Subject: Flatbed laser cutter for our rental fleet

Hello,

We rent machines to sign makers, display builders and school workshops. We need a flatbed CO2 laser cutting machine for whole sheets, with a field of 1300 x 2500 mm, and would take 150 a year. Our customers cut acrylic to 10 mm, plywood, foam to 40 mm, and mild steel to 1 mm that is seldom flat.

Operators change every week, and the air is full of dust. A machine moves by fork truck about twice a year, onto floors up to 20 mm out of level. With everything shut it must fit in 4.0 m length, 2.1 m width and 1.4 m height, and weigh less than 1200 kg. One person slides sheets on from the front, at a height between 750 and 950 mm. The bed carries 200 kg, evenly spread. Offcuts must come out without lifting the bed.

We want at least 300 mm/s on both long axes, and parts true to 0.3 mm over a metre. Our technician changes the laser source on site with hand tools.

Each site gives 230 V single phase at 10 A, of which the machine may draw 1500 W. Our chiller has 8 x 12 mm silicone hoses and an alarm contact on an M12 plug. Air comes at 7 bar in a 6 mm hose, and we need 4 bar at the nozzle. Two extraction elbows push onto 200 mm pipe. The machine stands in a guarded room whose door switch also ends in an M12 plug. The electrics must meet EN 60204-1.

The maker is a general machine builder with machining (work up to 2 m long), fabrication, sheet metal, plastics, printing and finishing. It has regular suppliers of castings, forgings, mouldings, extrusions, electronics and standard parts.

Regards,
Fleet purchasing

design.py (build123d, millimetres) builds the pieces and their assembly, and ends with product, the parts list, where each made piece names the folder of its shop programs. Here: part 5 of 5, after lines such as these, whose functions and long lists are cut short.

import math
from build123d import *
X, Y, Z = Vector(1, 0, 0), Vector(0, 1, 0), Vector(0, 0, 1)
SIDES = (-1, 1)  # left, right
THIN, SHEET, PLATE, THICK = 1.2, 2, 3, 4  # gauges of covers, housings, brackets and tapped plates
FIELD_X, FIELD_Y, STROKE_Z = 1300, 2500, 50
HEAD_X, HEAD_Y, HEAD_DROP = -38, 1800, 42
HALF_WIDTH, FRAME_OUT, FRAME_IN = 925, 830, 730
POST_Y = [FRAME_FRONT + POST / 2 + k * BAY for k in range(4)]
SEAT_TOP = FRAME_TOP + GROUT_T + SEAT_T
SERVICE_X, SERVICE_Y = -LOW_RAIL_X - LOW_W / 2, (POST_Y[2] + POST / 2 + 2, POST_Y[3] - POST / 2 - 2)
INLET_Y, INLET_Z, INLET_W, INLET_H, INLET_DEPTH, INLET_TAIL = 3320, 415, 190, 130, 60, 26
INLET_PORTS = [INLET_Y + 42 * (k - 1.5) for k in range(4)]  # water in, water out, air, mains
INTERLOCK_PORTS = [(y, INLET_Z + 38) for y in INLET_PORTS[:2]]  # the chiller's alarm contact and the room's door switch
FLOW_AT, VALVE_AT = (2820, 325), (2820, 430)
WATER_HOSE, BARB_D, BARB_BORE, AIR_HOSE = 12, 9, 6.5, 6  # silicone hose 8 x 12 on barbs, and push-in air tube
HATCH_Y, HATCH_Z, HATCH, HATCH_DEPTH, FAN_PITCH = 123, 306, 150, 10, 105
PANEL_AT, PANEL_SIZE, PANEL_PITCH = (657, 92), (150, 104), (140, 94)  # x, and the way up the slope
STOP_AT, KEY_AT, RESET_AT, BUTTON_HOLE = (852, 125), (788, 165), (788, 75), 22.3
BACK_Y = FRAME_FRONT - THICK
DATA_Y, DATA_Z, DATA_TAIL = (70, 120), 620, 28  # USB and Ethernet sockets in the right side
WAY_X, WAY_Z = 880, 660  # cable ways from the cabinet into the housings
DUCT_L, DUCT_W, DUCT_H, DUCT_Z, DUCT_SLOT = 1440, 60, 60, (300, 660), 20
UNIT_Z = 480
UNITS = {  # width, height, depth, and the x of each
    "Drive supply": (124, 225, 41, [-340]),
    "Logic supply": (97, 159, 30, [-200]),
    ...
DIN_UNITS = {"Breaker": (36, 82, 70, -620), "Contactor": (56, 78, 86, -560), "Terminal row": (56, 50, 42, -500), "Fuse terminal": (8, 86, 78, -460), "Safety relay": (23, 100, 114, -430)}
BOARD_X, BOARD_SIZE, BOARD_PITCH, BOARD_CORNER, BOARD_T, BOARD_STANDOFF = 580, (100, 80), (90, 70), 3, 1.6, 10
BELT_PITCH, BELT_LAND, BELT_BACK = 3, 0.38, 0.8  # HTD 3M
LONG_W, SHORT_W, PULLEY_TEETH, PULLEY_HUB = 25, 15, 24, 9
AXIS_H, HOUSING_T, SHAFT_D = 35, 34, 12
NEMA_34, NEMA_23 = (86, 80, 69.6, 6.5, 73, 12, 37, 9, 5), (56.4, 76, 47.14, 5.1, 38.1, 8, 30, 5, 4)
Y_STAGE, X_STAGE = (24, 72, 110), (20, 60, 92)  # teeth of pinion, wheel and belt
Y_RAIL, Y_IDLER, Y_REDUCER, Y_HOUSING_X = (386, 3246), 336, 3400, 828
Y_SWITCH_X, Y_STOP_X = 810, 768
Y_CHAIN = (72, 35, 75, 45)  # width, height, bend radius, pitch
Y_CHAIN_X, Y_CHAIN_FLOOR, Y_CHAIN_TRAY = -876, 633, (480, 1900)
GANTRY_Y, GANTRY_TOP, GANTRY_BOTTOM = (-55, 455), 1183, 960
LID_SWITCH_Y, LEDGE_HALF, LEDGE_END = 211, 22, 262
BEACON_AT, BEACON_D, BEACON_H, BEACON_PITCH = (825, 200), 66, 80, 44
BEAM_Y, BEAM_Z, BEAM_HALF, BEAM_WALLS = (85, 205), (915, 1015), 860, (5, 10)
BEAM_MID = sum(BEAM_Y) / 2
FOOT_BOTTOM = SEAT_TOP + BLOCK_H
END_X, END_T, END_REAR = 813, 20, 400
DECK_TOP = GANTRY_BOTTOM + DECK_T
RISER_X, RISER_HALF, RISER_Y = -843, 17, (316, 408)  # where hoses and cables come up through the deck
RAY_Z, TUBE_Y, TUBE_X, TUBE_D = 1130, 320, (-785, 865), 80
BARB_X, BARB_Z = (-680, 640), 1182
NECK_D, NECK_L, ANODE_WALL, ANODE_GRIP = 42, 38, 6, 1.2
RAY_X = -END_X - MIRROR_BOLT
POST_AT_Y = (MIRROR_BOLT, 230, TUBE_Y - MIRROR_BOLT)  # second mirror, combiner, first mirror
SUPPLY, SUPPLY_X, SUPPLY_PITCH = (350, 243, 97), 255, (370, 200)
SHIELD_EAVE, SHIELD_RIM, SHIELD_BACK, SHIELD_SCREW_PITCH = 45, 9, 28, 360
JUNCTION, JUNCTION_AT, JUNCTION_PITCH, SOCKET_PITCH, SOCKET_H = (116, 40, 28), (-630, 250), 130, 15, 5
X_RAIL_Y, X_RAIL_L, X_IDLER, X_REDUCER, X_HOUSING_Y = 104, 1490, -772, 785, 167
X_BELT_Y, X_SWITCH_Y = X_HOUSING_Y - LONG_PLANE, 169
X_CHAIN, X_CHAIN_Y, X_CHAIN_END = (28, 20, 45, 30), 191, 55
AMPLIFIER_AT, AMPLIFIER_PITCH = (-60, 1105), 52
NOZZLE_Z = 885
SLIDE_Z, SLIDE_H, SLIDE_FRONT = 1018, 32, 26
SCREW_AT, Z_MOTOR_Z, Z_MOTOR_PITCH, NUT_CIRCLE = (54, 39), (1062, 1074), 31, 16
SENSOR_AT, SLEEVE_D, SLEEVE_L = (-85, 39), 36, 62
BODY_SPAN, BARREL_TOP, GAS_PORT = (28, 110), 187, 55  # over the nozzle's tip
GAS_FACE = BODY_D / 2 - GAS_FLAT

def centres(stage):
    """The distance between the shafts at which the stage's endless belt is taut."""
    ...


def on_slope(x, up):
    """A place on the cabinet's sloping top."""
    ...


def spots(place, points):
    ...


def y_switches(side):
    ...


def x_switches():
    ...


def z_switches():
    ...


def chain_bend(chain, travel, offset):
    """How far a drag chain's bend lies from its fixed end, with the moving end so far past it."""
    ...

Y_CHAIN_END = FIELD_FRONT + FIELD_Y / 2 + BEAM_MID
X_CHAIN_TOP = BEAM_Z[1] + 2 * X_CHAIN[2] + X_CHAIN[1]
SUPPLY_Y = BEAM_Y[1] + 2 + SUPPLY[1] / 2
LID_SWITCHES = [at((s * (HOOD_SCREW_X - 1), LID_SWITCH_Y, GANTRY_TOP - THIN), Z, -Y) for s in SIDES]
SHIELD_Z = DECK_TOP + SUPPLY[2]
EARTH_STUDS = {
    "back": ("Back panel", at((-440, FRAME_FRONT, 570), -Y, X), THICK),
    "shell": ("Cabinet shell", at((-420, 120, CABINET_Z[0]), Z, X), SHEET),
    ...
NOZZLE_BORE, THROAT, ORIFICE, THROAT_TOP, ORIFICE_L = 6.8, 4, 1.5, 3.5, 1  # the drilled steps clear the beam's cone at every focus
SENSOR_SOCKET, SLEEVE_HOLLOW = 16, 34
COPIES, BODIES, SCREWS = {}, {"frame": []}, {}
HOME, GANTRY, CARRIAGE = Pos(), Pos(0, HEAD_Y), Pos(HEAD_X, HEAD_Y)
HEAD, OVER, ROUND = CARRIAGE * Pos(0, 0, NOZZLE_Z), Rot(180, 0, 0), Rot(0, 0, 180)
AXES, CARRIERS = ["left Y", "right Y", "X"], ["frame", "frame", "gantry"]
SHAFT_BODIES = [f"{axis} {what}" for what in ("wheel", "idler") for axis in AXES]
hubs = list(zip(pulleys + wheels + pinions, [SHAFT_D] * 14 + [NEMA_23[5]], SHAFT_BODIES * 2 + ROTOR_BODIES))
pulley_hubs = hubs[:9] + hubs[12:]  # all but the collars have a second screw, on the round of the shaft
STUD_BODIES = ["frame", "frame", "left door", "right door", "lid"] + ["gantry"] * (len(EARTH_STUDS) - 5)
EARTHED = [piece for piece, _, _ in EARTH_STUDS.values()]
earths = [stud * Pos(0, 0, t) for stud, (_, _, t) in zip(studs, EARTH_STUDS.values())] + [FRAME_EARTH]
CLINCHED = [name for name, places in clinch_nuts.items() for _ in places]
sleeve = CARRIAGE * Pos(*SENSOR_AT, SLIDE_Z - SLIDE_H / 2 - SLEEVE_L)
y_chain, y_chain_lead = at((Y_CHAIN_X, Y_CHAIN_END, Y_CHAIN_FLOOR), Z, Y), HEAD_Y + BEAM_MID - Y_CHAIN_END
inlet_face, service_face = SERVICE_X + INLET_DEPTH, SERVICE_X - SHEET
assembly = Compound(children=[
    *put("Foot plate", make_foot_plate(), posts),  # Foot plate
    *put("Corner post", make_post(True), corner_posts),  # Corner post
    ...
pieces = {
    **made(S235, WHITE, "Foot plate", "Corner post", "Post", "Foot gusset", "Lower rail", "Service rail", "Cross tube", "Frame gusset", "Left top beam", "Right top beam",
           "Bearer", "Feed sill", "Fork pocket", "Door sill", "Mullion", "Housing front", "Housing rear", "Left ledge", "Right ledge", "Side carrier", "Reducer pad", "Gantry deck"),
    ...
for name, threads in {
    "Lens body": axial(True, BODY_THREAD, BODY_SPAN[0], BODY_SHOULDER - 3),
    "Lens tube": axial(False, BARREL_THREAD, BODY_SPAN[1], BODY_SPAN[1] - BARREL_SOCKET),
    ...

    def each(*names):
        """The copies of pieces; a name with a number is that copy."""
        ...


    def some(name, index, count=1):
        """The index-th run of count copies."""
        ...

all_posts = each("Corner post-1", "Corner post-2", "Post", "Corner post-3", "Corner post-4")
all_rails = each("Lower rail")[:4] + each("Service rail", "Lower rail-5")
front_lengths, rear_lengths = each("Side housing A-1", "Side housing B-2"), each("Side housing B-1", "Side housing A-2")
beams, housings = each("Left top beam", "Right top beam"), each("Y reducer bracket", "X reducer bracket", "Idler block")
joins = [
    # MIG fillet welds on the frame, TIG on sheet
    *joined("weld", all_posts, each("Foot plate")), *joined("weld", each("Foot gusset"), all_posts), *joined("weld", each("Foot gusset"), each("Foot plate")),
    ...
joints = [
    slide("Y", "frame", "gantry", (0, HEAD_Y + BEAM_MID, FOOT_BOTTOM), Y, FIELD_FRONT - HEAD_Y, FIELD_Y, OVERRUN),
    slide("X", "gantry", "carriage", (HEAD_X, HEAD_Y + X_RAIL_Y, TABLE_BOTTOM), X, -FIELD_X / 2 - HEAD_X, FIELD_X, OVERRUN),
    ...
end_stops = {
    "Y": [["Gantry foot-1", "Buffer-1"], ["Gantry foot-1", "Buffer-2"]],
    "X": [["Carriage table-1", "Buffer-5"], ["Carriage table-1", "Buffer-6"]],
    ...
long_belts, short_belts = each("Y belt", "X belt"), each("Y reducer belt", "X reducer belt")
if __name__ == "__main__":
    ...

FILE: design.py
    couples = [
        *[{"follows": f"{axis} wheel", "drive": axis[-1], "ratio": 360 / (PULLEY_TEETH * BELT_PITCH), "between": [each("Belt pulley")[k], each("Belt clamp bed")[2 * k]], "belt": long_belts[k]}
          for k, axis in enumerate(AXES)],
        *[{"follows": f"{axis} idler", "drive": f"{axis} wheel", "between": each("Belt pulley")[k::3][::-1], "belt": long_belts[k]} for k, axis in enumerate(AXES)],
        *[{"follows": f"{axis} motor", "drive": f"{axis} wheel", "between": [each("Y pinion", "X pinion")[k], each("Y wheel", "X wheel")[k]], "belt": short_belts[k]} for k, axis in enumerate(AXES)],
        {"follows": "Z motor", "drive": "Z", "ratio": -360 / 2, "between": ["Lead screw-1", "Lead nut-1"], "unit": True},
    ]
    drives = [
        {"joint": "Y", "by": ["Y motor-1", "Y rotor-1"], "rated": 260, "peak": 390, "speed": 333},
        {"joint": "Y", "by": ["Y motor-2", "Y rotor-2"], "rated": 260, "peak": 390, "speed": 333},
        {"joint": "X", "by": ["X motor-1", "X rotor-1"], "rated": 110, "peak": 165, "speed": 333},
        {"joint": "Z", "by": ["Z motor-1", "Lead screw-1"], "rated": 120, "peak": 200, "speed": 20},
    ]

    # ------------------------------------------------------------ order of assembly

    PLACE = {copy: place for copies in COPIES.values() for copy, place in copies.items()}

    def way_of(copy):
        return Vector(*[round(v, 6) for v in PLACE[copy].z_axis.direction])

    def step(names, way, travel):
        return {"put": each(*([names] if isinstance(names, str) else names)), "from": list(way), "travel": travel}

    def routed(names, *moves):
        return {"put": each(*([names] if isinstance(names, str) else names)), "path": [list(move) for move in moves]}

    def driven(*names, travel=60):
        """Pieces that go in along their own axis, those that point one way together."""
        ways = {}
        for copy in each(*names):
            ways.setdefault(tuple(way_of(copy)), []).append(copy)
        return [step(copies, way, travel) for way, copies in ways.items()]

    def wound(names):
        return {"put": each(*names), "in_place": "wound"}

    def built(name, steps, way, travel, *then):
        return [{"group": name, "steps": steps}, routed("@" + name, way * travel, *then) if then else step("@" + name, way, travel)]

    def first(*names):
        return {"put": each(*names)}

    def earth_steps(name):
        """The earth points of a piece, each on its stud or, for the frame, under a screw."""
        steps = []
        for k in [k for k, piece in enumerate([*EARTHED, "frame"]) if piece == name]:
            out = way_of(each("Earth lug")[k])
            steps += [*[step(stud, -out, 15) for stud in some("Earth stud", k)], step(some("Earth lock washer", k), out, 15), step(some("Earth lug", k), out, 15),
                      step(each("Earth nut", "Earth screw")[k], out, 15)]
        return steps

    def clinched(name):
        """A sheet with its clinch nuts and earth points."""
        return [first(name), *driven(*[nut for nut, piece in zip(each("Clinch nut"), CLINCHED) if piece == name], travel=20), *earth_steps(name)]

    def handle_steps(k):
        return [*driven(*some("Bow handle", k), travel=20), *driven(*some("Handle screw", k, 2), travel=30)]

    def set_screws_of(*indices):
        """Of the hubs with these indices."""
        return [copy for copy, hub in zip(each("Set screw"), hubs + pulley_hubs) if any(hub is hubs[k] for k in indices)]

    def shaft_steps(k):
        """Bearings, shaft and pulleys of the k-th housing. One bearing is pressed into the housing, the other on the bare shaft to the sleeve's depth stop.
        Shaft and housing are then pressed together between two sleeves that each bear on both rings."""
        out = way_of(housings[k])
        rings = [[a, b] for a, b in zip(some("Bearing outer ring", k, 2), some("Bearing inner ring", k, 2))]
        return [first(housings[k]), step(rings[0], out, 20),
                *built(f"{SHAFT_BODIES[k]} shaft with its bearing", [first(each("Pulley shaft", "Idler shaft")[k]), step(rings[1], -out, 50)], -out, 90),
                step(some("Belt pulley", k), out, 60), step(each("Y wheel", "X wheel", "Shaft collar")[k], -out, 50), *driven(*set_screws_of(k, k + 6), travel=40)]

    def reducer_steps(k):
        out, four = way_of(housings[k]), slice(4 * k, 4 * k + 4)
        return [*shaft_steps(k), step([each("Y motor", "X motor")[k], each("Y rotor", "X rotor")[k]], out, 60),
                *driven(*each("Y motor washer", "X motor washer")[four], travel=110), *driven(*each("Y motor screw", "X motor screw")[four], travel=110),
                *built(f"{AXES[k]} pinion in its belt", [first(each("Y pinion", "X pinion")[k]), wound([short_belts[k]])], -out, 50), *driven(*set_screws_of(12 + k), travel=20)]

    def drive_steps(k):
        """All that stands at the two ends of a long rail."""
        return [step(some("Limit switch", k, 2), Z, 60), *driven(*some("Limit switch screw", k, 4)),
                step(some("Stop block", k, 2) + some("Tension bracket", k), Z, 100), *driven(*some("Stop block screw", k, 4), *some("Tension bracket screw", k, 2), travel=80),
                *built(f"{AXES[k]} reducer", reducer_steps(k), Z, 150), *driven(*some("Reducer screw", k, 2), travel=130),
                *built(f"{AXES[k]} idler unit", shaft_steps(3 + k), Z, 100), step(some("Idler washer", k, 2), Z, 60), *driven(*some("Idler screw", k, 2), travel=80),
                *driven(*some("Buffer", k, 2), travel=20), *driven(*some("Tension rod", k), travel=80), *driven(*some("Tension nut", k), travel=30)]

    def cap_steps(k, side):
        return [*clinched(f"{side} cap"), step(some("Cap end", k, 2), -Z, 240), *built(f"{side} ledge with nuts", clinched(f"{side} ledge"), X * (1 - 2 * k), 60),
                step(some("Lid switch", k), Z, 40), *driven(*some("Lid switch screw", k, 2))]

    desk = on_slope(0, 0).z_axis.direction
    order = [
        first("Foot plate"), step(all_posts, Z, 50), step("Foot gusset", Z, 550), step(all_rails, Z, 500), step("Cross tube", Z, 500), step("Fork pocket", -Z, 100), step("Frame gusset", Z, 400),
        step(beams, Z, 50), step(["Bearer", "Feed sill"], Z, 200), step("Reducer pad", Z, 50),
        *built("feet", [first("Levelling foot"), step("Foot nut", Z, 100)], -Z, 100), step("Feed ball", Z, 30), *earth_steps("frame"),
        *built("rail seats", [first("Left rail seat", "Right rail seat"), step("Levelling screw", Z, 30)], Z, 50),
        step("Seat washer", Z, 30), *driven("Seat screw"), {"put": each("Seat grout"), "in_place": "poured"},
        {"group": "hopper", "steps": [first("Hopper-1"), step("Hopper-2", Y, 20), step(["Hopper end", "Exhaust spigot"], Z, 400), step("Hopper ridge", Z, 400), step("Tray guide", -Z, 80)]},
        routed("@hopper", -Z * 5, -Y * 2900), *[routed([copy for copy in each("Hopper screw") if PLACE[copy].position.X * s > 0], -Z * 200, X * 300 * s) for s in SIDES],
        *[s for k in range(3) for s in built(f"drawer {k + 1}", [first(*some("Debris tray", k)), step(some("Tray wall", k), Z, 60), *handle_steps(k)], X, 1350)],
        *built("service bay", [*clinched("Service panel"), step(["Inlet plate", "Flow switch", "Air valve"], X, 60), step("Service hatch", -X, 20),
                               *driven("Service unit screw", "Service hatch screw", "Water bulkhead", "Air bulkhead", "Mains inlet", "Interlock socket", travel=80), *driven("Inlet nut")], -X, 200),
        *driven(*some("Service panel screw", 0, 3)), routed(some("Service panel screw", 1, 3), -Z * 100, X * 150, -Z * 520),
        step(["Side carrier", "Middle carrier", "Rear deck"], Z, 100), *driven("Carrier screw", "Rear deck screw", travel=100), step("Blade", Z, 70),
        step("Y rail", Z, 30), *driven("Y rail screw"), step("Y rail block", -Y, 1900), *drive_steps(0), *drive_steps(1),
        *built("tray", clinched("Chain tray"), -X, 60), *driven("Chain tray screw", travel=120), routed("Y drag chain", Z * 30, -X * 150), *driven(*some("Chain screw with thread lock", 0, 2), travel=20),
        *built("bridge", [first("Gantry foot"), step("End plate", Z, 30), *driven("End plate screw"), step("Beam", Z, 60), step("Beam dowel", -Z, 60), *driven("Beam screw")], Z, 100),
        *driven("Y block screw", travel=100), step(each("Belt clamp bed")[:4], Z, 100), wound(["Y belt"]), step(each("Belt clamp cap")[:4], Z, 100), *driven(*each("Belt clamp screw")[:8], travel=100),
        *built("Y chain hanger", [first("Y chain end"), step("Y chain bracket", Z, 20), *driven(*some("Chain end screw with thread lock", 0, 2), travel=80)], Z, 45, -X * 200), *driven("Y chain bracket screw with thread lock"),
        *built("source deck", [*clinched("Gantry deck"), step("Riser grommet", Z, 20), step(["Laser supply", "Junction box"], Z, 220), *driven("Supply screw with thread lock", travel=220),
                               *built("shield", clinched("Drip shield"), -Y, 10, Z * 220), *driven("Shield screw"),
                               *[s for k in (0, 1) for s in built(f"stand {k + 1}", [first(*some("Tube stand", k)), *[step(some(name, k, 2), -Z, 40) for name in ("Stand rod", "Stand nut", "Stand washer")]], Z, 220)],
                               step(some("Stand washer", 1, 4), -Z, 40), step(some("Stand nut", 1, 4), -Z, 40)], Z, 150),
        *driven("Deck screw with thread lock", travel=100), routed("Deck rim screw with thread lock", Y * 400),
        step("X rail", Z, 30), *driven("X rail screw"), step("X rail block", -X, 950), *drive_steps(2),
        step("Carriage table", Z, 50), *driven("X block screw"), step(each("Belt clamp bed")[4:], Z, 50), wound(["X belt"]), step(each("Belt clamp cap")[4:], Z, 50), *driven(*each("Belt clamp screw")[8:]),
        step("X drag chain", Z, 120), *driven(*some("Chain screw with thread lock", 1, 2), travel=130),
        *built("cutting head", [
            first("Front plate"), step("Z rail", -Y, 20), *driven("Z rail screw"), step("Z rail block", -Z, 130), step(["Z buffer", "Z limit switch", "Gap amplifier"], -Y, 40),
            *driven("Z switch screw", "Amplifier screw with thread lock"),
            *built("Z drive", [first("Z motor bracket"), step(["Z motor", "Lead screw", "Lead nut"], Z, 130), *driven("Z motor screw", travel=130)], -Y, 60), *driven("Z bracket screw"),
            step("Z slide", -Z, 130), *driven("Z block screw", "Lead nut screw", travel=90),
            *built("lens unit", [first("Lens tube"), step("Lens O-ring", Z, 70), step("Lens", Z, 70), step("Lens spacer", Z, 70), step("Barrel", Z, 30), step("Lens tube O-ring", -Z, 30),
                                 step("Lens body", -Z, 70), *driven("Focus screw"), step("Ceramic ring", -Z, 20), step("Nozzle nut", -Z, 40), step("Nozzle", -Z, 20), step("Gas elbow", X, 20)], -Y, 80),
            step("Head clamp", -Y, 50), *driven("Head clamp screw"),
            *built("height probe", [first("Sensor sleeve"), step("Height sensor", -Z, 30)], -Z, 50), *driven("Sleeve screw", travel=140),
            *built("third mirror", [first("Head mirror block"), step("Telescope tube", -Z, 30), *driven("Mirror mount-3", "Mirror-3"), *driven(*some("Mirror mount screw", 2, 2))], Z, 160),
            *driven("Head mirror screw")], -Y, 150),
        *driven("Front plate screw", travel=130),
        *built("X chain hanger", [first("X chain end"), step("X chain bracket", Z, 20), *driven(*some("Chain end screw with thread lock", 1, 2))], Z, 80), *driven("X chain bracket screw with thread lock", travel=40),
        *[s for k in range(3) for s in built(f"dowelled post {k + 1}", [first(*some("Mirror post", k)), step(some("Post dowel", 2 * k, 2), -Z, 20), step(some("Post dowel", 2 * k + 1, 2), Z, 20)], Z, 40)],
        *[s for k in (0, 1) for s in built(f"corner mirror {k + 1}", [first(*some("Corner mirror block", k)), *driven(*some("Mirror mount", k), *some("Mirror", k)), *driven(*some("Mirror mount screw", k, 2))], Z, 80)],
        step("Beam combiner", Z, 80), step("Mirror post rod", Z, 240), step("Mirror post nut", Z, 30),
        *built("lined tube", [first("Laser tube"), wound(["Tube liner"]), step("Anode cap", X, 50)], Z, 120), step("Tube strap", Z, 70), *driven("Strap screw", travel=80),
        *built("electrical bay", [first("Back panel"), step("Board standoff", Y, 30), *earth_steps("Back panel"), step("Back seal", -Z, 20), step("Grommet", -Y, 20), step(["Cable duct", "Top-hat rail", *UNITS], -Y, 120),
                                  *driven("Bay screw", travel=120), step(list(DIN_UNITS), -X, 500), step("Interlock board", -Y, 40), *driven("Board screw")], -Y, 100),
        *driven("Cabinet bolt"),
        *[s for k in (0, 1) for s in built(f"side housing {k + 1}", [first(front_lengths[k]), step(rear_lengths[k], Y, 20), step(some("Housing front", k), -Y, 20), step(some("Housing rear", k), Y, 20)], X * SIDES[k], 250)],
        *driven("Housing screw", "Housing front screw", "Housing rear bolt"), step(["Front cover", "Rear cover"], Z, 200), *driven("End cover screw", travel=140),
        *built("cabinet", [
            first("Cabinet shell"), step(["Left cabinet side", "Right cabinet side", "Door sill"], Y, 260), step("Mullion", Y, 260), *earth_steps("Cabinet shell"),
            *built("hatches", [first("Side hatch"), step(some("Hatch standoff", 0, 4), -X, 20), step(some("Hatch standoff", 1, 4), X, 20)], Y, 260),
            step("Cabinet fan", Y, 260), *driven("Fan screw", "Hatch screw"),
            step(["Control panel", "Display"], desk, 50), *driven("Control panel screw"), step("Stop collar", desk, 20),
            step(["Emergency stop button", "Key switch", "Reset button"], desk, 40), step("Contact block", -desk, 40),
            *driven("USB socket", "Ethernet socket", travel=40), *driven("Socket nut", travel=40),
            *built("earthed door", [first("Left door"), *earth_steps("Left door")], -Y, 50),
            *built("locked door", [first("Right door"), *earth_steps("Right door"), step(["Lock body", "Lock plug"], -Y, 50), *driven("Lock screw")], -Y, 50),
            step("Door washer", -Y, 30), *driven("Door pivot", travel=20), step("Lock tongue", Y, 30), *driven("Tongue screw")], -Y, 300),
        *driven("Cabinet screw"),
        *built("left end cap", cap_steps(0, "Left"), Z, 260),
        *built("right end cap", [*cap_steps(1, "Right"), step("Beacon", Z, 40), *driven("Beacon screw")], Z, 260),
        *driven("Cap screw"), *built("earthed hood", clinched("Hood"), Z, 3, -Y * 300), *driven("Hood screw with thread lock"),
        step("Mirror hatch", Z, 30), *built("earthed hatch", clinched("Anode hatch"), Z, 30), *driven("Top hatch screw"),
        *built("hinged lid", [first("Tube lid"), *earth_steps("Tube lid"), *handle_steps(3), *handle_steps(4), step(["Fixed hinge leaf", "Moving hinge leaf"], Y, 30), *driven("Moving leaf screw with thread lock", travel=30)], Z, 100),
        *driven("Fixed leaf screw"),
    ]

    # ------------------------------------------------------------ cables and hoses

    ORIGIN = {"frame": HOME.position, "gantry": GANTRY.position, "carriage": CARRIAGE.position, "head": CARRIAGE.position, "nozzle": CARRIAGE.position,
              "left door": HOME.position, "right door": HOME.position, "lid": GANTRY.position}
    POWER, SIGNAL, EARTH, WATER, AIR = "black rubber", "grey plastic", "#9bb82a plastic", "#cfe3ee plastic", "#2a7fd0 plastic"

    def cable(d, finish, *route):
        """A route is corners, each on the body named before it; a corner's fourth number is its bend radius."""
        body, corners = "frame", []
        for item in route:
            if isinstance(item, str):
                body = item
            else:
                corners.append((body, ORIGIN[body] + Vector(*tuple(item)[:3]), (*item, 3.2 * d)[3]))
        ways = [(b[1] - a[1]).normalized() for a, b in zip(corners, corners[1:])]
        through = [(*corners[0][:2], ways[0])]
        for (body, corner, radius), a, b in zip(corners[1:], ways, ways[1:]):
            half = math.radians(a.get_angle(b)) / 2
            crown = [(body, corner + (b - a).normalized() * radius * (1 / math.cos(half) - 1), (a + b).normalized())] if half > 0.4 else []
            through += [(body, corner - a * radius * math.tan(half), a), *crown, (body, corner + b * radius * math.tan(half), b)]
        through.append((*corners[-1][:2], ways[-1]))
        through = [p for p, before in zip(through, [None, *through]) if not before or (p[1] - before[1]).length > 1]
        return {"d": d, "finish": finish, "through": [[body, [round(v, 1) for v in p], [round(v, 3) for v in way]] for body, p, way in through]}

    LOWER, UPPER = 0, 1
    REACH = {**{name: unit[1] / 2 + 1.5 for name, unit in UNITS.items()}, **{name: unit[1] / 2 for name, unit in DIN_UNITS.items()}, "Board": BOARD_SIZE[1] / 2 - 7}

    def lane(duct, k):
        """The y and z of the k-th place in a duct."""
        return BACK_Y - 10 - 10 * (k // 4), DUCT_Z[duct] + SIDES[duct] * (8 * (k % 4) - 4)

    def drop(unit, x, duct, k, way, deeper=0):
        """From a unit's terminal through the duct's slot at x, and on into its lane."""
        y, z = lane(duct, k)
        depth = BACK_Y - (16 if unit == "Board" else 21) + deeper
        return [(x, depth, UNIT_Z + SIDES[duct] * REACH[unit]), (x, depth, z), (x + 45 * way, y, z)]

    def link(d, finish, duct, k, start, end, deeper=0):
        """Between two units, from left to right."""
        first_half, second_half = drop(*start, duct, k, 1, deeper), drop(*end, duct, k, -1, deeper)
        near = end[1] - start[1] < 110
        return cable(d, finish, *first_half[:3 - near], *second_half[:3 - near][::-1])

    def leaving(unit, x, k, side, across, level):
        """From a unit along the upper duct, through the grommet, and down to its place in a side housing."""
        y, z = lane(UPPER, k)
        gap = side * WAY_X + 11 * (k // 4 - 1.5)
        return [*drop(unit, x, UPPER, k, side), (side * DUCT_L / 2, y, z), (gap, BACK_Y - 45 + 3 * (k // 4), z - 8), (gap, 300, z - 8), (across, 440, level)]

    UNDER_TRAY, THROUGH = Y_CHAIN_FLOOR - 56, Y_CHAIN_FLOOR - 70  # levels in the side housings
    IN_CHAIN = Y_CHAIN_FLOOR + Y_CHAIN[1] / 2
    OVER_SHIELD = SHIELD_Z + SHIELD_RIM + WATER_HOSE / 2 + 1

    def travelling(across, riser, level, layer=0):
        """Through the Y chain, so far inside its middle line as layer says, out round the belt, and up through the deck."""
        x, radius = Y_CHAIN_X + across, Y_CHAIN[2] - layer
        bend, top = Y_CHAIN_END - chain_bend(Y_CHAIN, FIELD_Y, y_chain_lead) - radius, IN_CHAIN + layer + 2 * radius
        return [(x, bend, IN_CHAIN + layer, radius), (x, bend, top, radius), "gantry", (x, BEAM_MID, top), (x, riser, top),
                (RISER_X - 52, riser, FOOT_BOTTOM + 5), (RISER_X, riser, GANTRY_BOTTOM - 30), (RISER_X, riser, level)]

    def to_gantry(unit, x, k, across, riser, level, layer=0):
        lane_x, turn = Y_CHAIN_X + across, Y_CHAIN_END + 150 + layer
        return [*leaving(unit, x, k, -1, lane_x, UNDER_TRAY - layer), (lane_x, turn, UNDER_TRAY - layer), (lane_x, turn, IN_CHAIN + layer), *travelling(across, riser, level, layer)]

    def round_post(z, y, across, level):
        """From the service bay past the third post into the left housing."""
        return [(-FRAME_IN + 30, POST_Y[2] + 120, z), (-FRAME_IN + 30, y, z), (across, y - 60, level)]

    def hose_to_gantry(z, y, across, riser, level):
        return [*round_post(z, y, Y_CHAIN_X + across, UNDER_TRAY + 25), (Y_CHAIN_X + across, Y_CHAIN_END + 220, IN_CHAIN), *travelling(across, riser, level)]

    def inlet(k, level):
        return [(inlet_face + INLET_TAIL, INLET_PORTS[k], INLET_Z), (-FRAME_IN + 35 + 12 * k, INLET_PORTS[k], INLET_Z), (-FRAME_IN + 35 + 12 * k, INLET_PORTS[k] - 90, level)]

    def interlock(k, level):
        (y, z), x = INTERLOCK_PORTS[k], -FRAME_IN + 14
        return [(inlet_face + INLET_TAIL, y, z), (x, y, z), (x, y - 90, level)]

    def port(unit, way, length=0):
        return SERVICE_X + 20, unit[0] + way * (42 + length), unit[1]

    def to_carriage(k, y):
        """Along the deck, over the beam and through the X chain."""
        lane_y, low = X_CHAIN_Y + 7 * k, BEAM_Z[1] + X_CHAIN[1] / 2
        bend, top = X_CHAIN_END - chain_bend(X_CHAIN, FIELD_X, HEAD_X) - X_CHAIN[2], low + 2 * X_CHAIN[2]
        return [(-450, y, DECK_TOP + 25), (-30, y, DECK_TOP + 25), (10, y, low + 50), (150 + 8 * k, lane_y, low + 50), (150 + 8 * k, lane_y, low),
                (bend, lane_y, low, X_CHAIN[2]), (bend, lane_y, top, X_CHAIN[2]), "carriage", (X_CHAIN_END, lane_y, top), (104 + 8 * k, lane_y, top)]

    def over_supply(y):
        return [(-450, y, DECK_TOP + 40), (-70, y, DECK_TOP + 40), (-10, y, OVER_SHIELD), (700, y, OVER_SHIELD)]

    def y_switch_lead(side, rear, x, k):
        """Along the housing, and up the top beam's face, where the gantry's cables pass outside it."""
        y, across, rise = y_switches(side)[rear].position.Y, side * (FRAME_OUT + 14), side * (FRAME_OUT + 3)
        run = leaving("Controller", x, k, side, across, THROUGH)
        return cable(4, SIGNAL, *(run + [(across, y - 100, THROUGH), (rise, y, THROUGH)] if rear else run[:-1] + [(rise, y, run[-2][2])]),
                     (rise, y, SEAT_TOP + 10), (side * (Y_SWITCH_X + 5), y, SEAT_TOP + 10))

    def y_motor_lead(side, x, k):
        y, across = Y_REDUCER + centres(Y_STAGE), side * (FRAME_OUT + 40)
        return cable(8, POWER, *leaving("Y driver", x, k, side, across, THROUGH), (across, y, THROUGH), (across, y, SEAT_TOP + AXIS_H - NEMA_34[0] / 2))

    def service_lead(unit, height, x, k, across, z):
        top = (SERVICE_X + 18, unit[0], unit[1] + 15 + height)
        return cable(5, SIGNAL, *leaving("Board", x, k, -1, across, THROUGH), *round_post(z, POST_Y[2] - 70, across, THROUGH)[::-1],
                     (-FRAME_IN + 30, unit[0], top[2] + 25), (top[0], unit[0], top[2] + 25), top)

    def under(place, *points):
        return spots(on_slope(*place), points)

    def lug(name):
        """The way into the earth lug so named."""
        k = [*EARTH_STUDS, "frame"].index(name)
        body = [*STUD_BODIES, "frame"][k]
        return [body, *[p - ORIGIN[body] for p in spots(earths[k], [(-48, 0, 3.4), (-18, 0, 3.4)])]]

    def bond(name, *between):
        """The earth wire from the deck to a cover of the gantry."""
        body, *way = lug(f"deck, {name}")
        return cable(4, EARTH, body, *way[::-1], *between, *lug(name))

    def junction(k):
        """From the k-th socket on top of the junction box."""
        x, top = JUNCTION_AT[0] + SOCKET_PITCH * (k - 3), DECK_TOP + JUNCTION[2]
        return (x, JUNCTION_AT[1], top), (x, JUNCTION_AT[1], top + 32 + 5 * (6 - k))

    TERMINALS_X, TERMINALS_Z, AMPLIFIER_X = SUPPLY_X - SUPPLY[0] / 2 - 6, DECK_TOP + 30, AMPLIFIER_AT[0] - 15
    X_CHAIN_MID, SLEEVE_LOW, X_MOTOR_X = X_CHAIN_TOP - X_CHAIN[1] / 2, sleeve.position.Z, X_REDUCER + centres(X_STAGE)
    BLOCK_END = -SHEET - 44  # of a contact block, under the desk
    FLOW_TOP = Vector(SERVICE_X + 18, FLOW_AT[0], FLOW_AT[1] + 33)  # the flow switch's terminals
    FUSE = ("Fuse terminal", DIN_UNITS["Fuse terminal"][3])
    LOOP_X = -110  # the head's leads bow out to here behind the hood, as slack for the Z stroke and the focus

    # 230 V, 10 A: mains inlet, breaker with 30 mA trip, terminal row; from there the logic supply, and through both contactors the drive supply and the laser supply.
    # 48 V, 10 A: drive supply to the Y drivers (7.2 A for 5.5 A motors) and the X and Z drivers (4.2 A for 2.8 and 1.7 A); motor cables of 4 x 1 and 4 x 0.5 mm2.
    # 24 V, 6.5 A: logic supply to the interlock board, which has its own fuse, and through the fuse terminal (T 1.6 A in the plus core) to the terminal row;
    # from there to the safety relay, and through its third contact to controller and height controller.
    # 40 kV, 38 mA: laser supply to the tube's anode, and back from its cathode.
    # Earth: terminal row to back panel, shell, each door, the frame and the deck; the deck to laser supply, lid, both caps, hood and anode hatch.
    # Key switch, stop button (NC), left lid switch and the interlock socket of the room's door lie in series at the safety relay's input, and its first two contacts each feed one contactor's coil.
    # The reset button (NO) reaches the relay through the mirror contacts of both contactors, so a welded one bars the next start.
    # A stop, an open lid or an open room cuts drives, laser and both controllers, which ends the job and shuts the air valve.
    # After a reset the controller comes up idle, and homes and starts only from its panel. The buttons' leads have three cores, and end on the contact blocks.
    # The controller steps the X and Y drivers, fires the laser supply, and reads the panel, both data sockets and all limit switches; the height controller steps the Z driver.
    # The gantry's signal cable, 18 x 0.14 mm2, ends in the junction box: pointer, X switches, lid switches and beacon on its M8 sockets,
    # and on the M12 one the gap amplifier with Z switches, nozzle and height sensor.
    # The interlock board lets the laser fire only with water flowing, and with the right lid switch and the chiller's alarm contact, on the other interlock socket, shut.
    # It feeds the fan, and air valve and beacon while the controller's open collectors sink.
    # Its cores to the gantry, and those of the height controller and the safety relay, are looped through the controller's plugs.
    cables = [
        cable(10, POWER, *leaving("Breaker", -620, 3, -1, -FRAME_OUT - 60, THROUGH), *round_post(560, POST_Y[2] - 90, -FRAME_OUT - 60, THROUGH)[::-1], *inlet(3, 560)[::-1]),  # mains, 3 x 1.5 mm2
        link(6, POWER, LOWER, 1, ("Breaker", -620), ("Terminal row", -520)), link(6, POWER, LOWER, 0, ("Contactor", -660), ("Contactor", -560), -7),
        cable(6, POWER, *drop("Contactor", -680, UPPER, 17, 1, -29), *drop("Terminal row", -480, UPPER, 17, -1, -7)[::-1]),
        link(6, POWER, LOWER, 2, ("Terminal row", -480), ("Logic supply", -240)), link(6, POWER, UPPER, 16, ("Contactor", -560), ("Drive supply", -380)),
        cable(4, EARTH, *drop("Terminal row", -520, UPPER, 0, 1, 10)[:1], (-520, BACK_Y - 11, earths[0].position.Z), *lug("back")),
        cable(4, EARTH, *drop("Terminal row", -490, LOWER, 0, 1)[:1], (-490, BACK_Y - 21, 410), (-510, 120, 400), (-510, 120, 200), *lug("shell")),
        cable(4, EARTH, *drop("Terminal row", -510, UPPER, 0, 1)[:1], (-510, BACK_Y - 21, 545), (-510, 120, 545), (-530, 105, 490), (-590, 75, 490), (-600, 50, 690),
              *lug("left door")),  # with a hanging loop for the door's swing
        cable(4, EARTH, *drop("Terminal row", -480, UPPER, 3, 1, 10), (DUCT_L / 2 + 25, *lane(UPPER, 3)), (DUCT_L / 2 + 25, 140, 620), (600, 50, 690), *lug("right door")),
        cable(4, EARTH, "gantry", (TERMINALS_X, 366, TERMINALS_Z), (TERMINALS_X - 20, 366, TERMINALS_Z), *lug("deck, supply")),
        cable(4, EARTH, *to_gantry("Terminal row", -500, 10, -3.5, 320.5, DECK_TOP + 18, 6), (-800, 320.5, DECK_TOP + 18), *lug("deck, feed")),
        bond("lid"), bond("left cap"), bond("right cap"), bond("hood", (-250, 268, RAY_Z + 30)), bond("hatch"),
        cable(4, EARTH, *leaving("Terminal row", -520, 4, -1, -FRAME_OUT, WAY_Z)[:-1], (-FRAME_OUT - 8, 330, 700), *lug("frame")),
        *[link(6, POWER, LOWER, 4 + k, ("Drive supply", -300 - 20 * k), end, 3) for k, end in enumerate([("Y driver", -100), ("Y driver", -20), ("X and Z driver", 80), ("X and Z driver", 140)])],
        link(5, POWER, LOWER, 8, ("Safety relay", -420), ("Controller", 340)), link(5, POWER, LOWER, 9, ("Safety relay", -440), ("Height controller", 440)),
        link(5, POWER, LOWER, 10, ("Logic supply", -200), ("Board", 600)),
        *[cable(5, SIGNAL, *drop("Controller", 320 - 20 * k, UPPER, 17 + k, 1, -5), (DUCT_L / 2 + 45, *lane(UPPER, 17 + k)), (FRAME_OUT, y, DATA_Z), (HALF_WIDTH - DATA_TAIL, y, DATA_Z))
          for k, y in enumerate(DATA_Y)],  # USB and Ethernet
        link(5, POWER, UPPER, 17, FUSE, ("Logic supply", -240)), link(5, POWER, LOWER, 0, ("Terminal row", -500), FUSE, 7),
        link(4, POWER, UPPER, 18, ("Terminal row", -500), ("Safety relay", -440), -7),
        link(4, POWER, UPPER, 18, ("Contactor", -540), ("Safety relay", -420), -14), link(4, POWER, LOWER, 12, ("Contactor", -680), ("Safety relay", -420), -14),  # coils and mirror contacts
        *[link(5, SIGNAL, LOWER, 12 + k, start, ("Controller", 260 - 20 * k), -4) for k, start in enumerate([("Y driver", -60), ("Y driver", 20), ("X and Z driver", 80)])],
        link(5, SIGNAL, LOWER, 15, ("X and Z driver", 140), ("Height controller", 420), -4), link(5, SIGNAL, LOWER, 0, ("Controller", 320), ("Height controller", 400)),
        link(6, SIGNAL, LOWER, 1, ("Controller", 300), ("Board", 560)),
        cable(3, POWER, *drop("Board", 580, LOWER, 16, -1), (-DUCT_L / 2 - 40, *lane(LOWER, 16)), (-DUCT_L / 2 - 40, HATCH_Y + 40, HATCH_Z + 90),
              (SHEET + 12 - FRAME_OUT, HATCH_Y + 40, HATCH_Z + 90), (SHEET + 12 - FRAME_OUT, HATCH_Y + 40, HATCH_Z + 60)),  # fan
        cable(5, SIGNAL, *drop("Controller", 340, UPPER, 16, 1), (PANEL_AT[0], *lane(UPPER, 16)), *under(PANEL_AT, (0, 0, -110), (0, 0, -22))),
        cable(6, POWER, *drop("Terminal row", -500, UPPER, 19, 1, 4), (DUCT_L / 2 + 20, *lane(UPPER, 19)), *under(KEY_AT, (-7, 0, -90), (-7, 0, BLOCK_END))),
        *[cable(4, POWER, *under(a, (7, 0, BLOCK_END), (7, 0, -75)), *under(b, (-7, 0, -75), (-7, 0, BLOCK_END))) for a, b in ((KEY_AT, STOP_AT), (STOP_AT, RESET_AT))],
        y_motor_lead(-1, -80, 7), y_motor_lead(1, 0, 15), y_switch_lead(-1, 0, 260, 12), y_switch_lead(-1, 1, 280, 13), y_switch_lead(1, 0, 300, 0), y_switch_lead(1, 1, 320, 1),
        service_lead(FLOW_AT, 18, 560, 14, -FRAME_OUT - 22, 540), service_lead(VALVE_AT, 40, 580, 11, -FRAME_OUT - 30, 548),
        cable(5, SIGNAL, *interlock(0, FLOW_TOP.Z + 25), FLOW_TOP + (0, 80, 25), FLOW_TOP + (0, 7, 25), FLOW_TOP + (0, 7, 0)),  # chiller's alarm, in series with the flow switch
        cable(5, SIGNAL, *leaving("Safety relay", -420, 1, -1, -FRAME_OUT - 6, THROUGH), *round_post(570, POST_Y[2] - 190, -FRAME_OUT - 6, THROUGH)[::-1], *interlock(1, 570)[::-1]),  # room's door

        cable(WATER_HOSE, WATER, *inlet(0, 525), *hose_to_gantry(525, POST_Y[2] - 150, -13.5, 396, DECK_TOP + 45), (-600, 418, DECK_TOP + 45), *over_supply(418)[1:3],
              (555, 418, OVER_SHIELD), (555, 418, BARB_Z), (555, TUBE_Y, BARB_Z), (BARB_X[1] - 28, TUBE_Y, BARB_Z)),  # water enters the tube at its anode end
        cable(WATER_HOSE, WATER, *inlet(1, FLOW_AT[1]), port(FLOW_AT, 1, 120), port(FLOW_AT, 1)),
        cable(WATER_HOSE, WATER, port(FLOW_AT, -1), port(FLOW_AT, -1, 80), *hose_to_gantry(510, POST_Y[2] - 130, -26.5, 382, DECK_TOP + 45), (-540, 404, DECK_TOP + 45),
              (-540, 404, BARB_Z), (-540, TUBE_Y, BARB_Z), (BARB_X[0] + 28, TUBE_Y, BARB_Z)),  # and returns from the output end through the flow switch
        cable(AIR_HOSE, AIR, *inlet(2, VALVE_AT[1]), port(VALVE_AT, 1, 120), port(VALVE_AT, 1)),
        cable(AIR_HOSE, AIR, port(VALVE_AT, -1), port(VALVE_AT, -1, 80), *hose_to_gantry(495, POST_Y[2] - 170, -3.5, 326, DECK_TOP + 25), (-560, 326, DECK_TOP + 25), *to_carriage(1, 226),
              (112, 0, X_CHAIN_MID), (112, 0, X_CHAIN_MID - 45), "nozzle", (GAS_FACE + 10, 0, NOZZLE_Z + GAS_PORT + 60), (GAS_FACE + 10, 0, NOZZLE_Z + GAS_PORT + 17)),
        cable(8, POWER, *to_gantry("Contactor", -580, 2, 4.5, 370, DECK_TOP + 30), (-560, 391, TERMINALS_Z), (-450, 348, TERMINALS_Z), (TERMINALS_X, 348, TERMINALS_Z)),  # laser supply, 3 x 1 mm2
        cable(6, SIGNAL, *to_gantry("Controller", 220, 8, 29.5, 361, DECK_TOP + 30, -3.5), (-570, 378, TERMINALS_Z), (-460, 334, TERMINALS_Z), (TERMINALS_X, 334, TERMINALS_Z)),
        cable(7, POWER, *to_gantry("X and Z driver", 80, 5, 22, 343, DECK_TOP + 40), (-550, 352, DECK_TOP + 40), *over_supply(249), (750, 249, RAY_Z - 10),
              (X_MOTOR_X, X_HOUSING_Y - 30, RAY_Z - 10), (X_MOTOR_X, X_HOUSING_Y - 30, BEAM_Z[1] + AXIS_H + NEMA_23[0] / 2)),
        cable(6, POWER, *to_gantry("X and Z driver", 140, 6, 29.5, 334, DECK_TOP + 25, 3.5), (-555, 339, DECK_TOP + 25), *to_carriage(0, 219),
              (104, SCREW_AT[1], X_CHAIN_MID - 15), (SCREW_AT[0] + 21.2, SCREW_AT[1], X_CHAIN_MID - 15)),
        cable(8, SIGNAL, *to_gantry("Controller", 240, 9, 13.5, 352, DECK_TOP + 55), (JUNCTION_AT[0], 365, DECK_TOP + 55), (JUNCTION_AT[0], 310, DECK_TOP + 14), (JUNCTION_AT[0], JUNCTION_AT[1] + JUNCTION[1] / 2, DECK_TOP + 14)),
        cable(6, "#b8321e plastic", "gantry", (SUPPLY_X + SUPPLY[0] / 2 + 14, SUPPLY_Y - 70, DECK_TOP + 70), (480, SUPPLY_Y - 70, DECK_TOP + 70), (480, TUBE_Y, DECK_TOP + 70),
              (TUBE_X[1] - NECK_L / 2, TUBE_Y, DECK_TOP + 70), (TUBE_X[1] - NECK_L / 2, TUBE_Y, RAY_Z - NECK_D / 2)),  # anode
        cable(4, POWER, "gantry", (TUBE_X[0] + 14, TUBE_Y, RAY_Z - NECK_D / 2), (TUBE_X[0] + 14, TUBE_Y, DECK_TOP + 90), (-80, TUBE_Y, DECK_TOP + 90), (0, TUBE_Y, TERMINALS_Z), (TERMINALS_X, TUBE_Y, TERMINALS_Z)),  # cathode

        cable(3, SIGNAL, "gantry", *junction(0), (-END_X + 50, POST_AT_Y[1] + 9, RAY_Z + 30), (-END_X - 8, POST_AT_Y[1] + 9, RAY_Z + 30), (RAY_X + 6, POST_AT_Y[1] + 3.5, RAY_Z + 30)),  # pointer
        cable(4, SIGNAL, "gantry", *junction(1), (-670, LID_SWITCH_Y + 2, GANTRY_TOP + 8), LID_SWITCHES[0].position + Vector(5, 2, 8 + THIN)),
        cable(4, SIGNAL, "gantry", *junction(2), (x_switches()[0].position.X, 215, BEAM_Z[1] + 10), (x_switches()[0].position.X, X_SWITCH_Y + 5, BEAM_Z[1] + 10)),
        cable(4, SIGNAL, "gantry", *junction(3), *over_supply(238)[:3], (640, 238, OVER_SHIELD), (x_switches()[1].position.X, 215, BEAM_Z[1] + 10), (x_switches()[1].position.X, X_SWITCH_Y + 5, BEAM_Z[1] + 10)),
        cable(4, SIGNAL, "gantry", *junction(4), *over_supply(243)[:3], (600, 243, OVER_SHIELD), (680, 243, RAY_Z + 25), (BEACON_AT[0], BEACON_AT[1], RAY_Z + 25), (*BEACON_AT, GANTRY_TOP)),
        cable(4, SIGNAL, "gantry", *junction(5), *over_supply(233)[:3], (580, 233, OVER_SHIELD), (670, LID_SWITCH_Y + 2, GANTRY_TOP + 8), LID_SWITCHES[1].position + Vector(-5, 2, 8 + THIN)),
        cable(6, SIGNAL, "gantry", *junction(6), *to_carriage(-1, 212), (96, 110, X_CHAIN_MID), (AMPLIFIER_X - 25, 110, X_CHAIN_MID), (AMPLIFIER_X - 25, 57, X_CHAIN_MID), (AMPLIFIER_X, 57, X_CHAIN_MID)),
        *[cable(3, SIGNAL, "carriage", (AMPLIFIER_X, 61, z), (x, 61, z), (x, 61, switch.position.Z), (switch.position.X - 5, 61, switch.position.Z))
          for switch, x, z in zip(z_switches(), (AMPLIFIER_X - 18, AMPLIFIER_X - 12), (AMPLIFIER_AT[1] - 8, AMPLIFIER_AT[1] - 15))],
        cable(3, SIGNAL, "carriage", (AMPLIFIER_AT[0] - 8, 46, AMPLIFIER_AT[1] - 12), (AMPLIFIER_AT[0] - 8, 5, AMPLIFIER_AT[1] - 12), (LOOP_X, 5, AMPLIFIER_AT[1] - 12),
              "head", (LOOP_X, 5, SLIDE_Z), (SENSOR_AT[0], 5, SLIDE_Z), (SENSOR_AT[0], 5, SLEEVE_LOW + 26), (*SENSOR_AT, SLEEVE_LOW + 26), (*SENSOR_AT, SLEEVE_LOW + SENSOR_SOCKET - 2)),
        cable(3, POWER, "carriage", (AMPLIFIER_AT[0] + 8, 46, AMPLIFIER_AT[1] - 12), (AMPLIFIER_AT[0] + 8, 0, AMPLIFIER_AT[1] - 12), (LOOP_X, 0, AMPLIFIER_AT[1] - 12),
              "nozzle", (LOOP_X, 0, SLIDE_Z), (-44, 0, SLIDE_Z), (-44, 0, NOZZLE_Z + 17), (-14, 0, NOZZLE_Z + 17)),  # to the ceramic ring's terminal, and so the nozzle
    ]

    product = {
        "name": "Flatbed CO2 laser cutting machine 1300 x 2500",
        "yearly": 150,
        "pieces": pieces,
        "bodies": BODIES,
        "joins": joins,
        "joints": joints,
        "stops": [{"joint": joint["name"], "at": end, "between": pair} for joint in joints for end, pair in zip(joint.get("range", ()), end_stops.get(joint["name"], ()))],
        "couples": couples,
        "drives": drives,
        "tools": [{"on": "Nozzle-1", "at": list(HEAD.position), "payload_kg": 0}],  # the head carries nothing but itself
        "cables": cables,
        "order": order,
        "carries": [{"on": each("Blade"), "newtons": 2000}],
        "show": [{"move": {"Y": -1100, "X": -480}, "seconds": 1.5}, {"move": {"Z": -40}, "seconds": 0.5}, {"light": True, "seconds": 0.2},
                 {"move": {"X": 560}, "seconds": 1}, {"move": {"Y": 700}, "seconds": 1.5}, {"move": {"X": -480}, "seconds": 1},
                 {"move": {"X": 0, "Y": 0}, "seconds": 0.8}, {"move": {"Z": 0}, "seconds": 0.5}],
        "spec": {"grams": 1_060_000, "size": [1890, 3600, 1263], "volts": 230, "watts": 1500,
                 "flows": [{"of": "air", "bar": 4, "in": list((HEAD * Pos(GAS_FACE + 10, 0, GAS_PORT + 14)).position), "out": list((HEAD * Pos(0, 0, THROAT_TOP)).position), "bore": 1.5}]},
    }
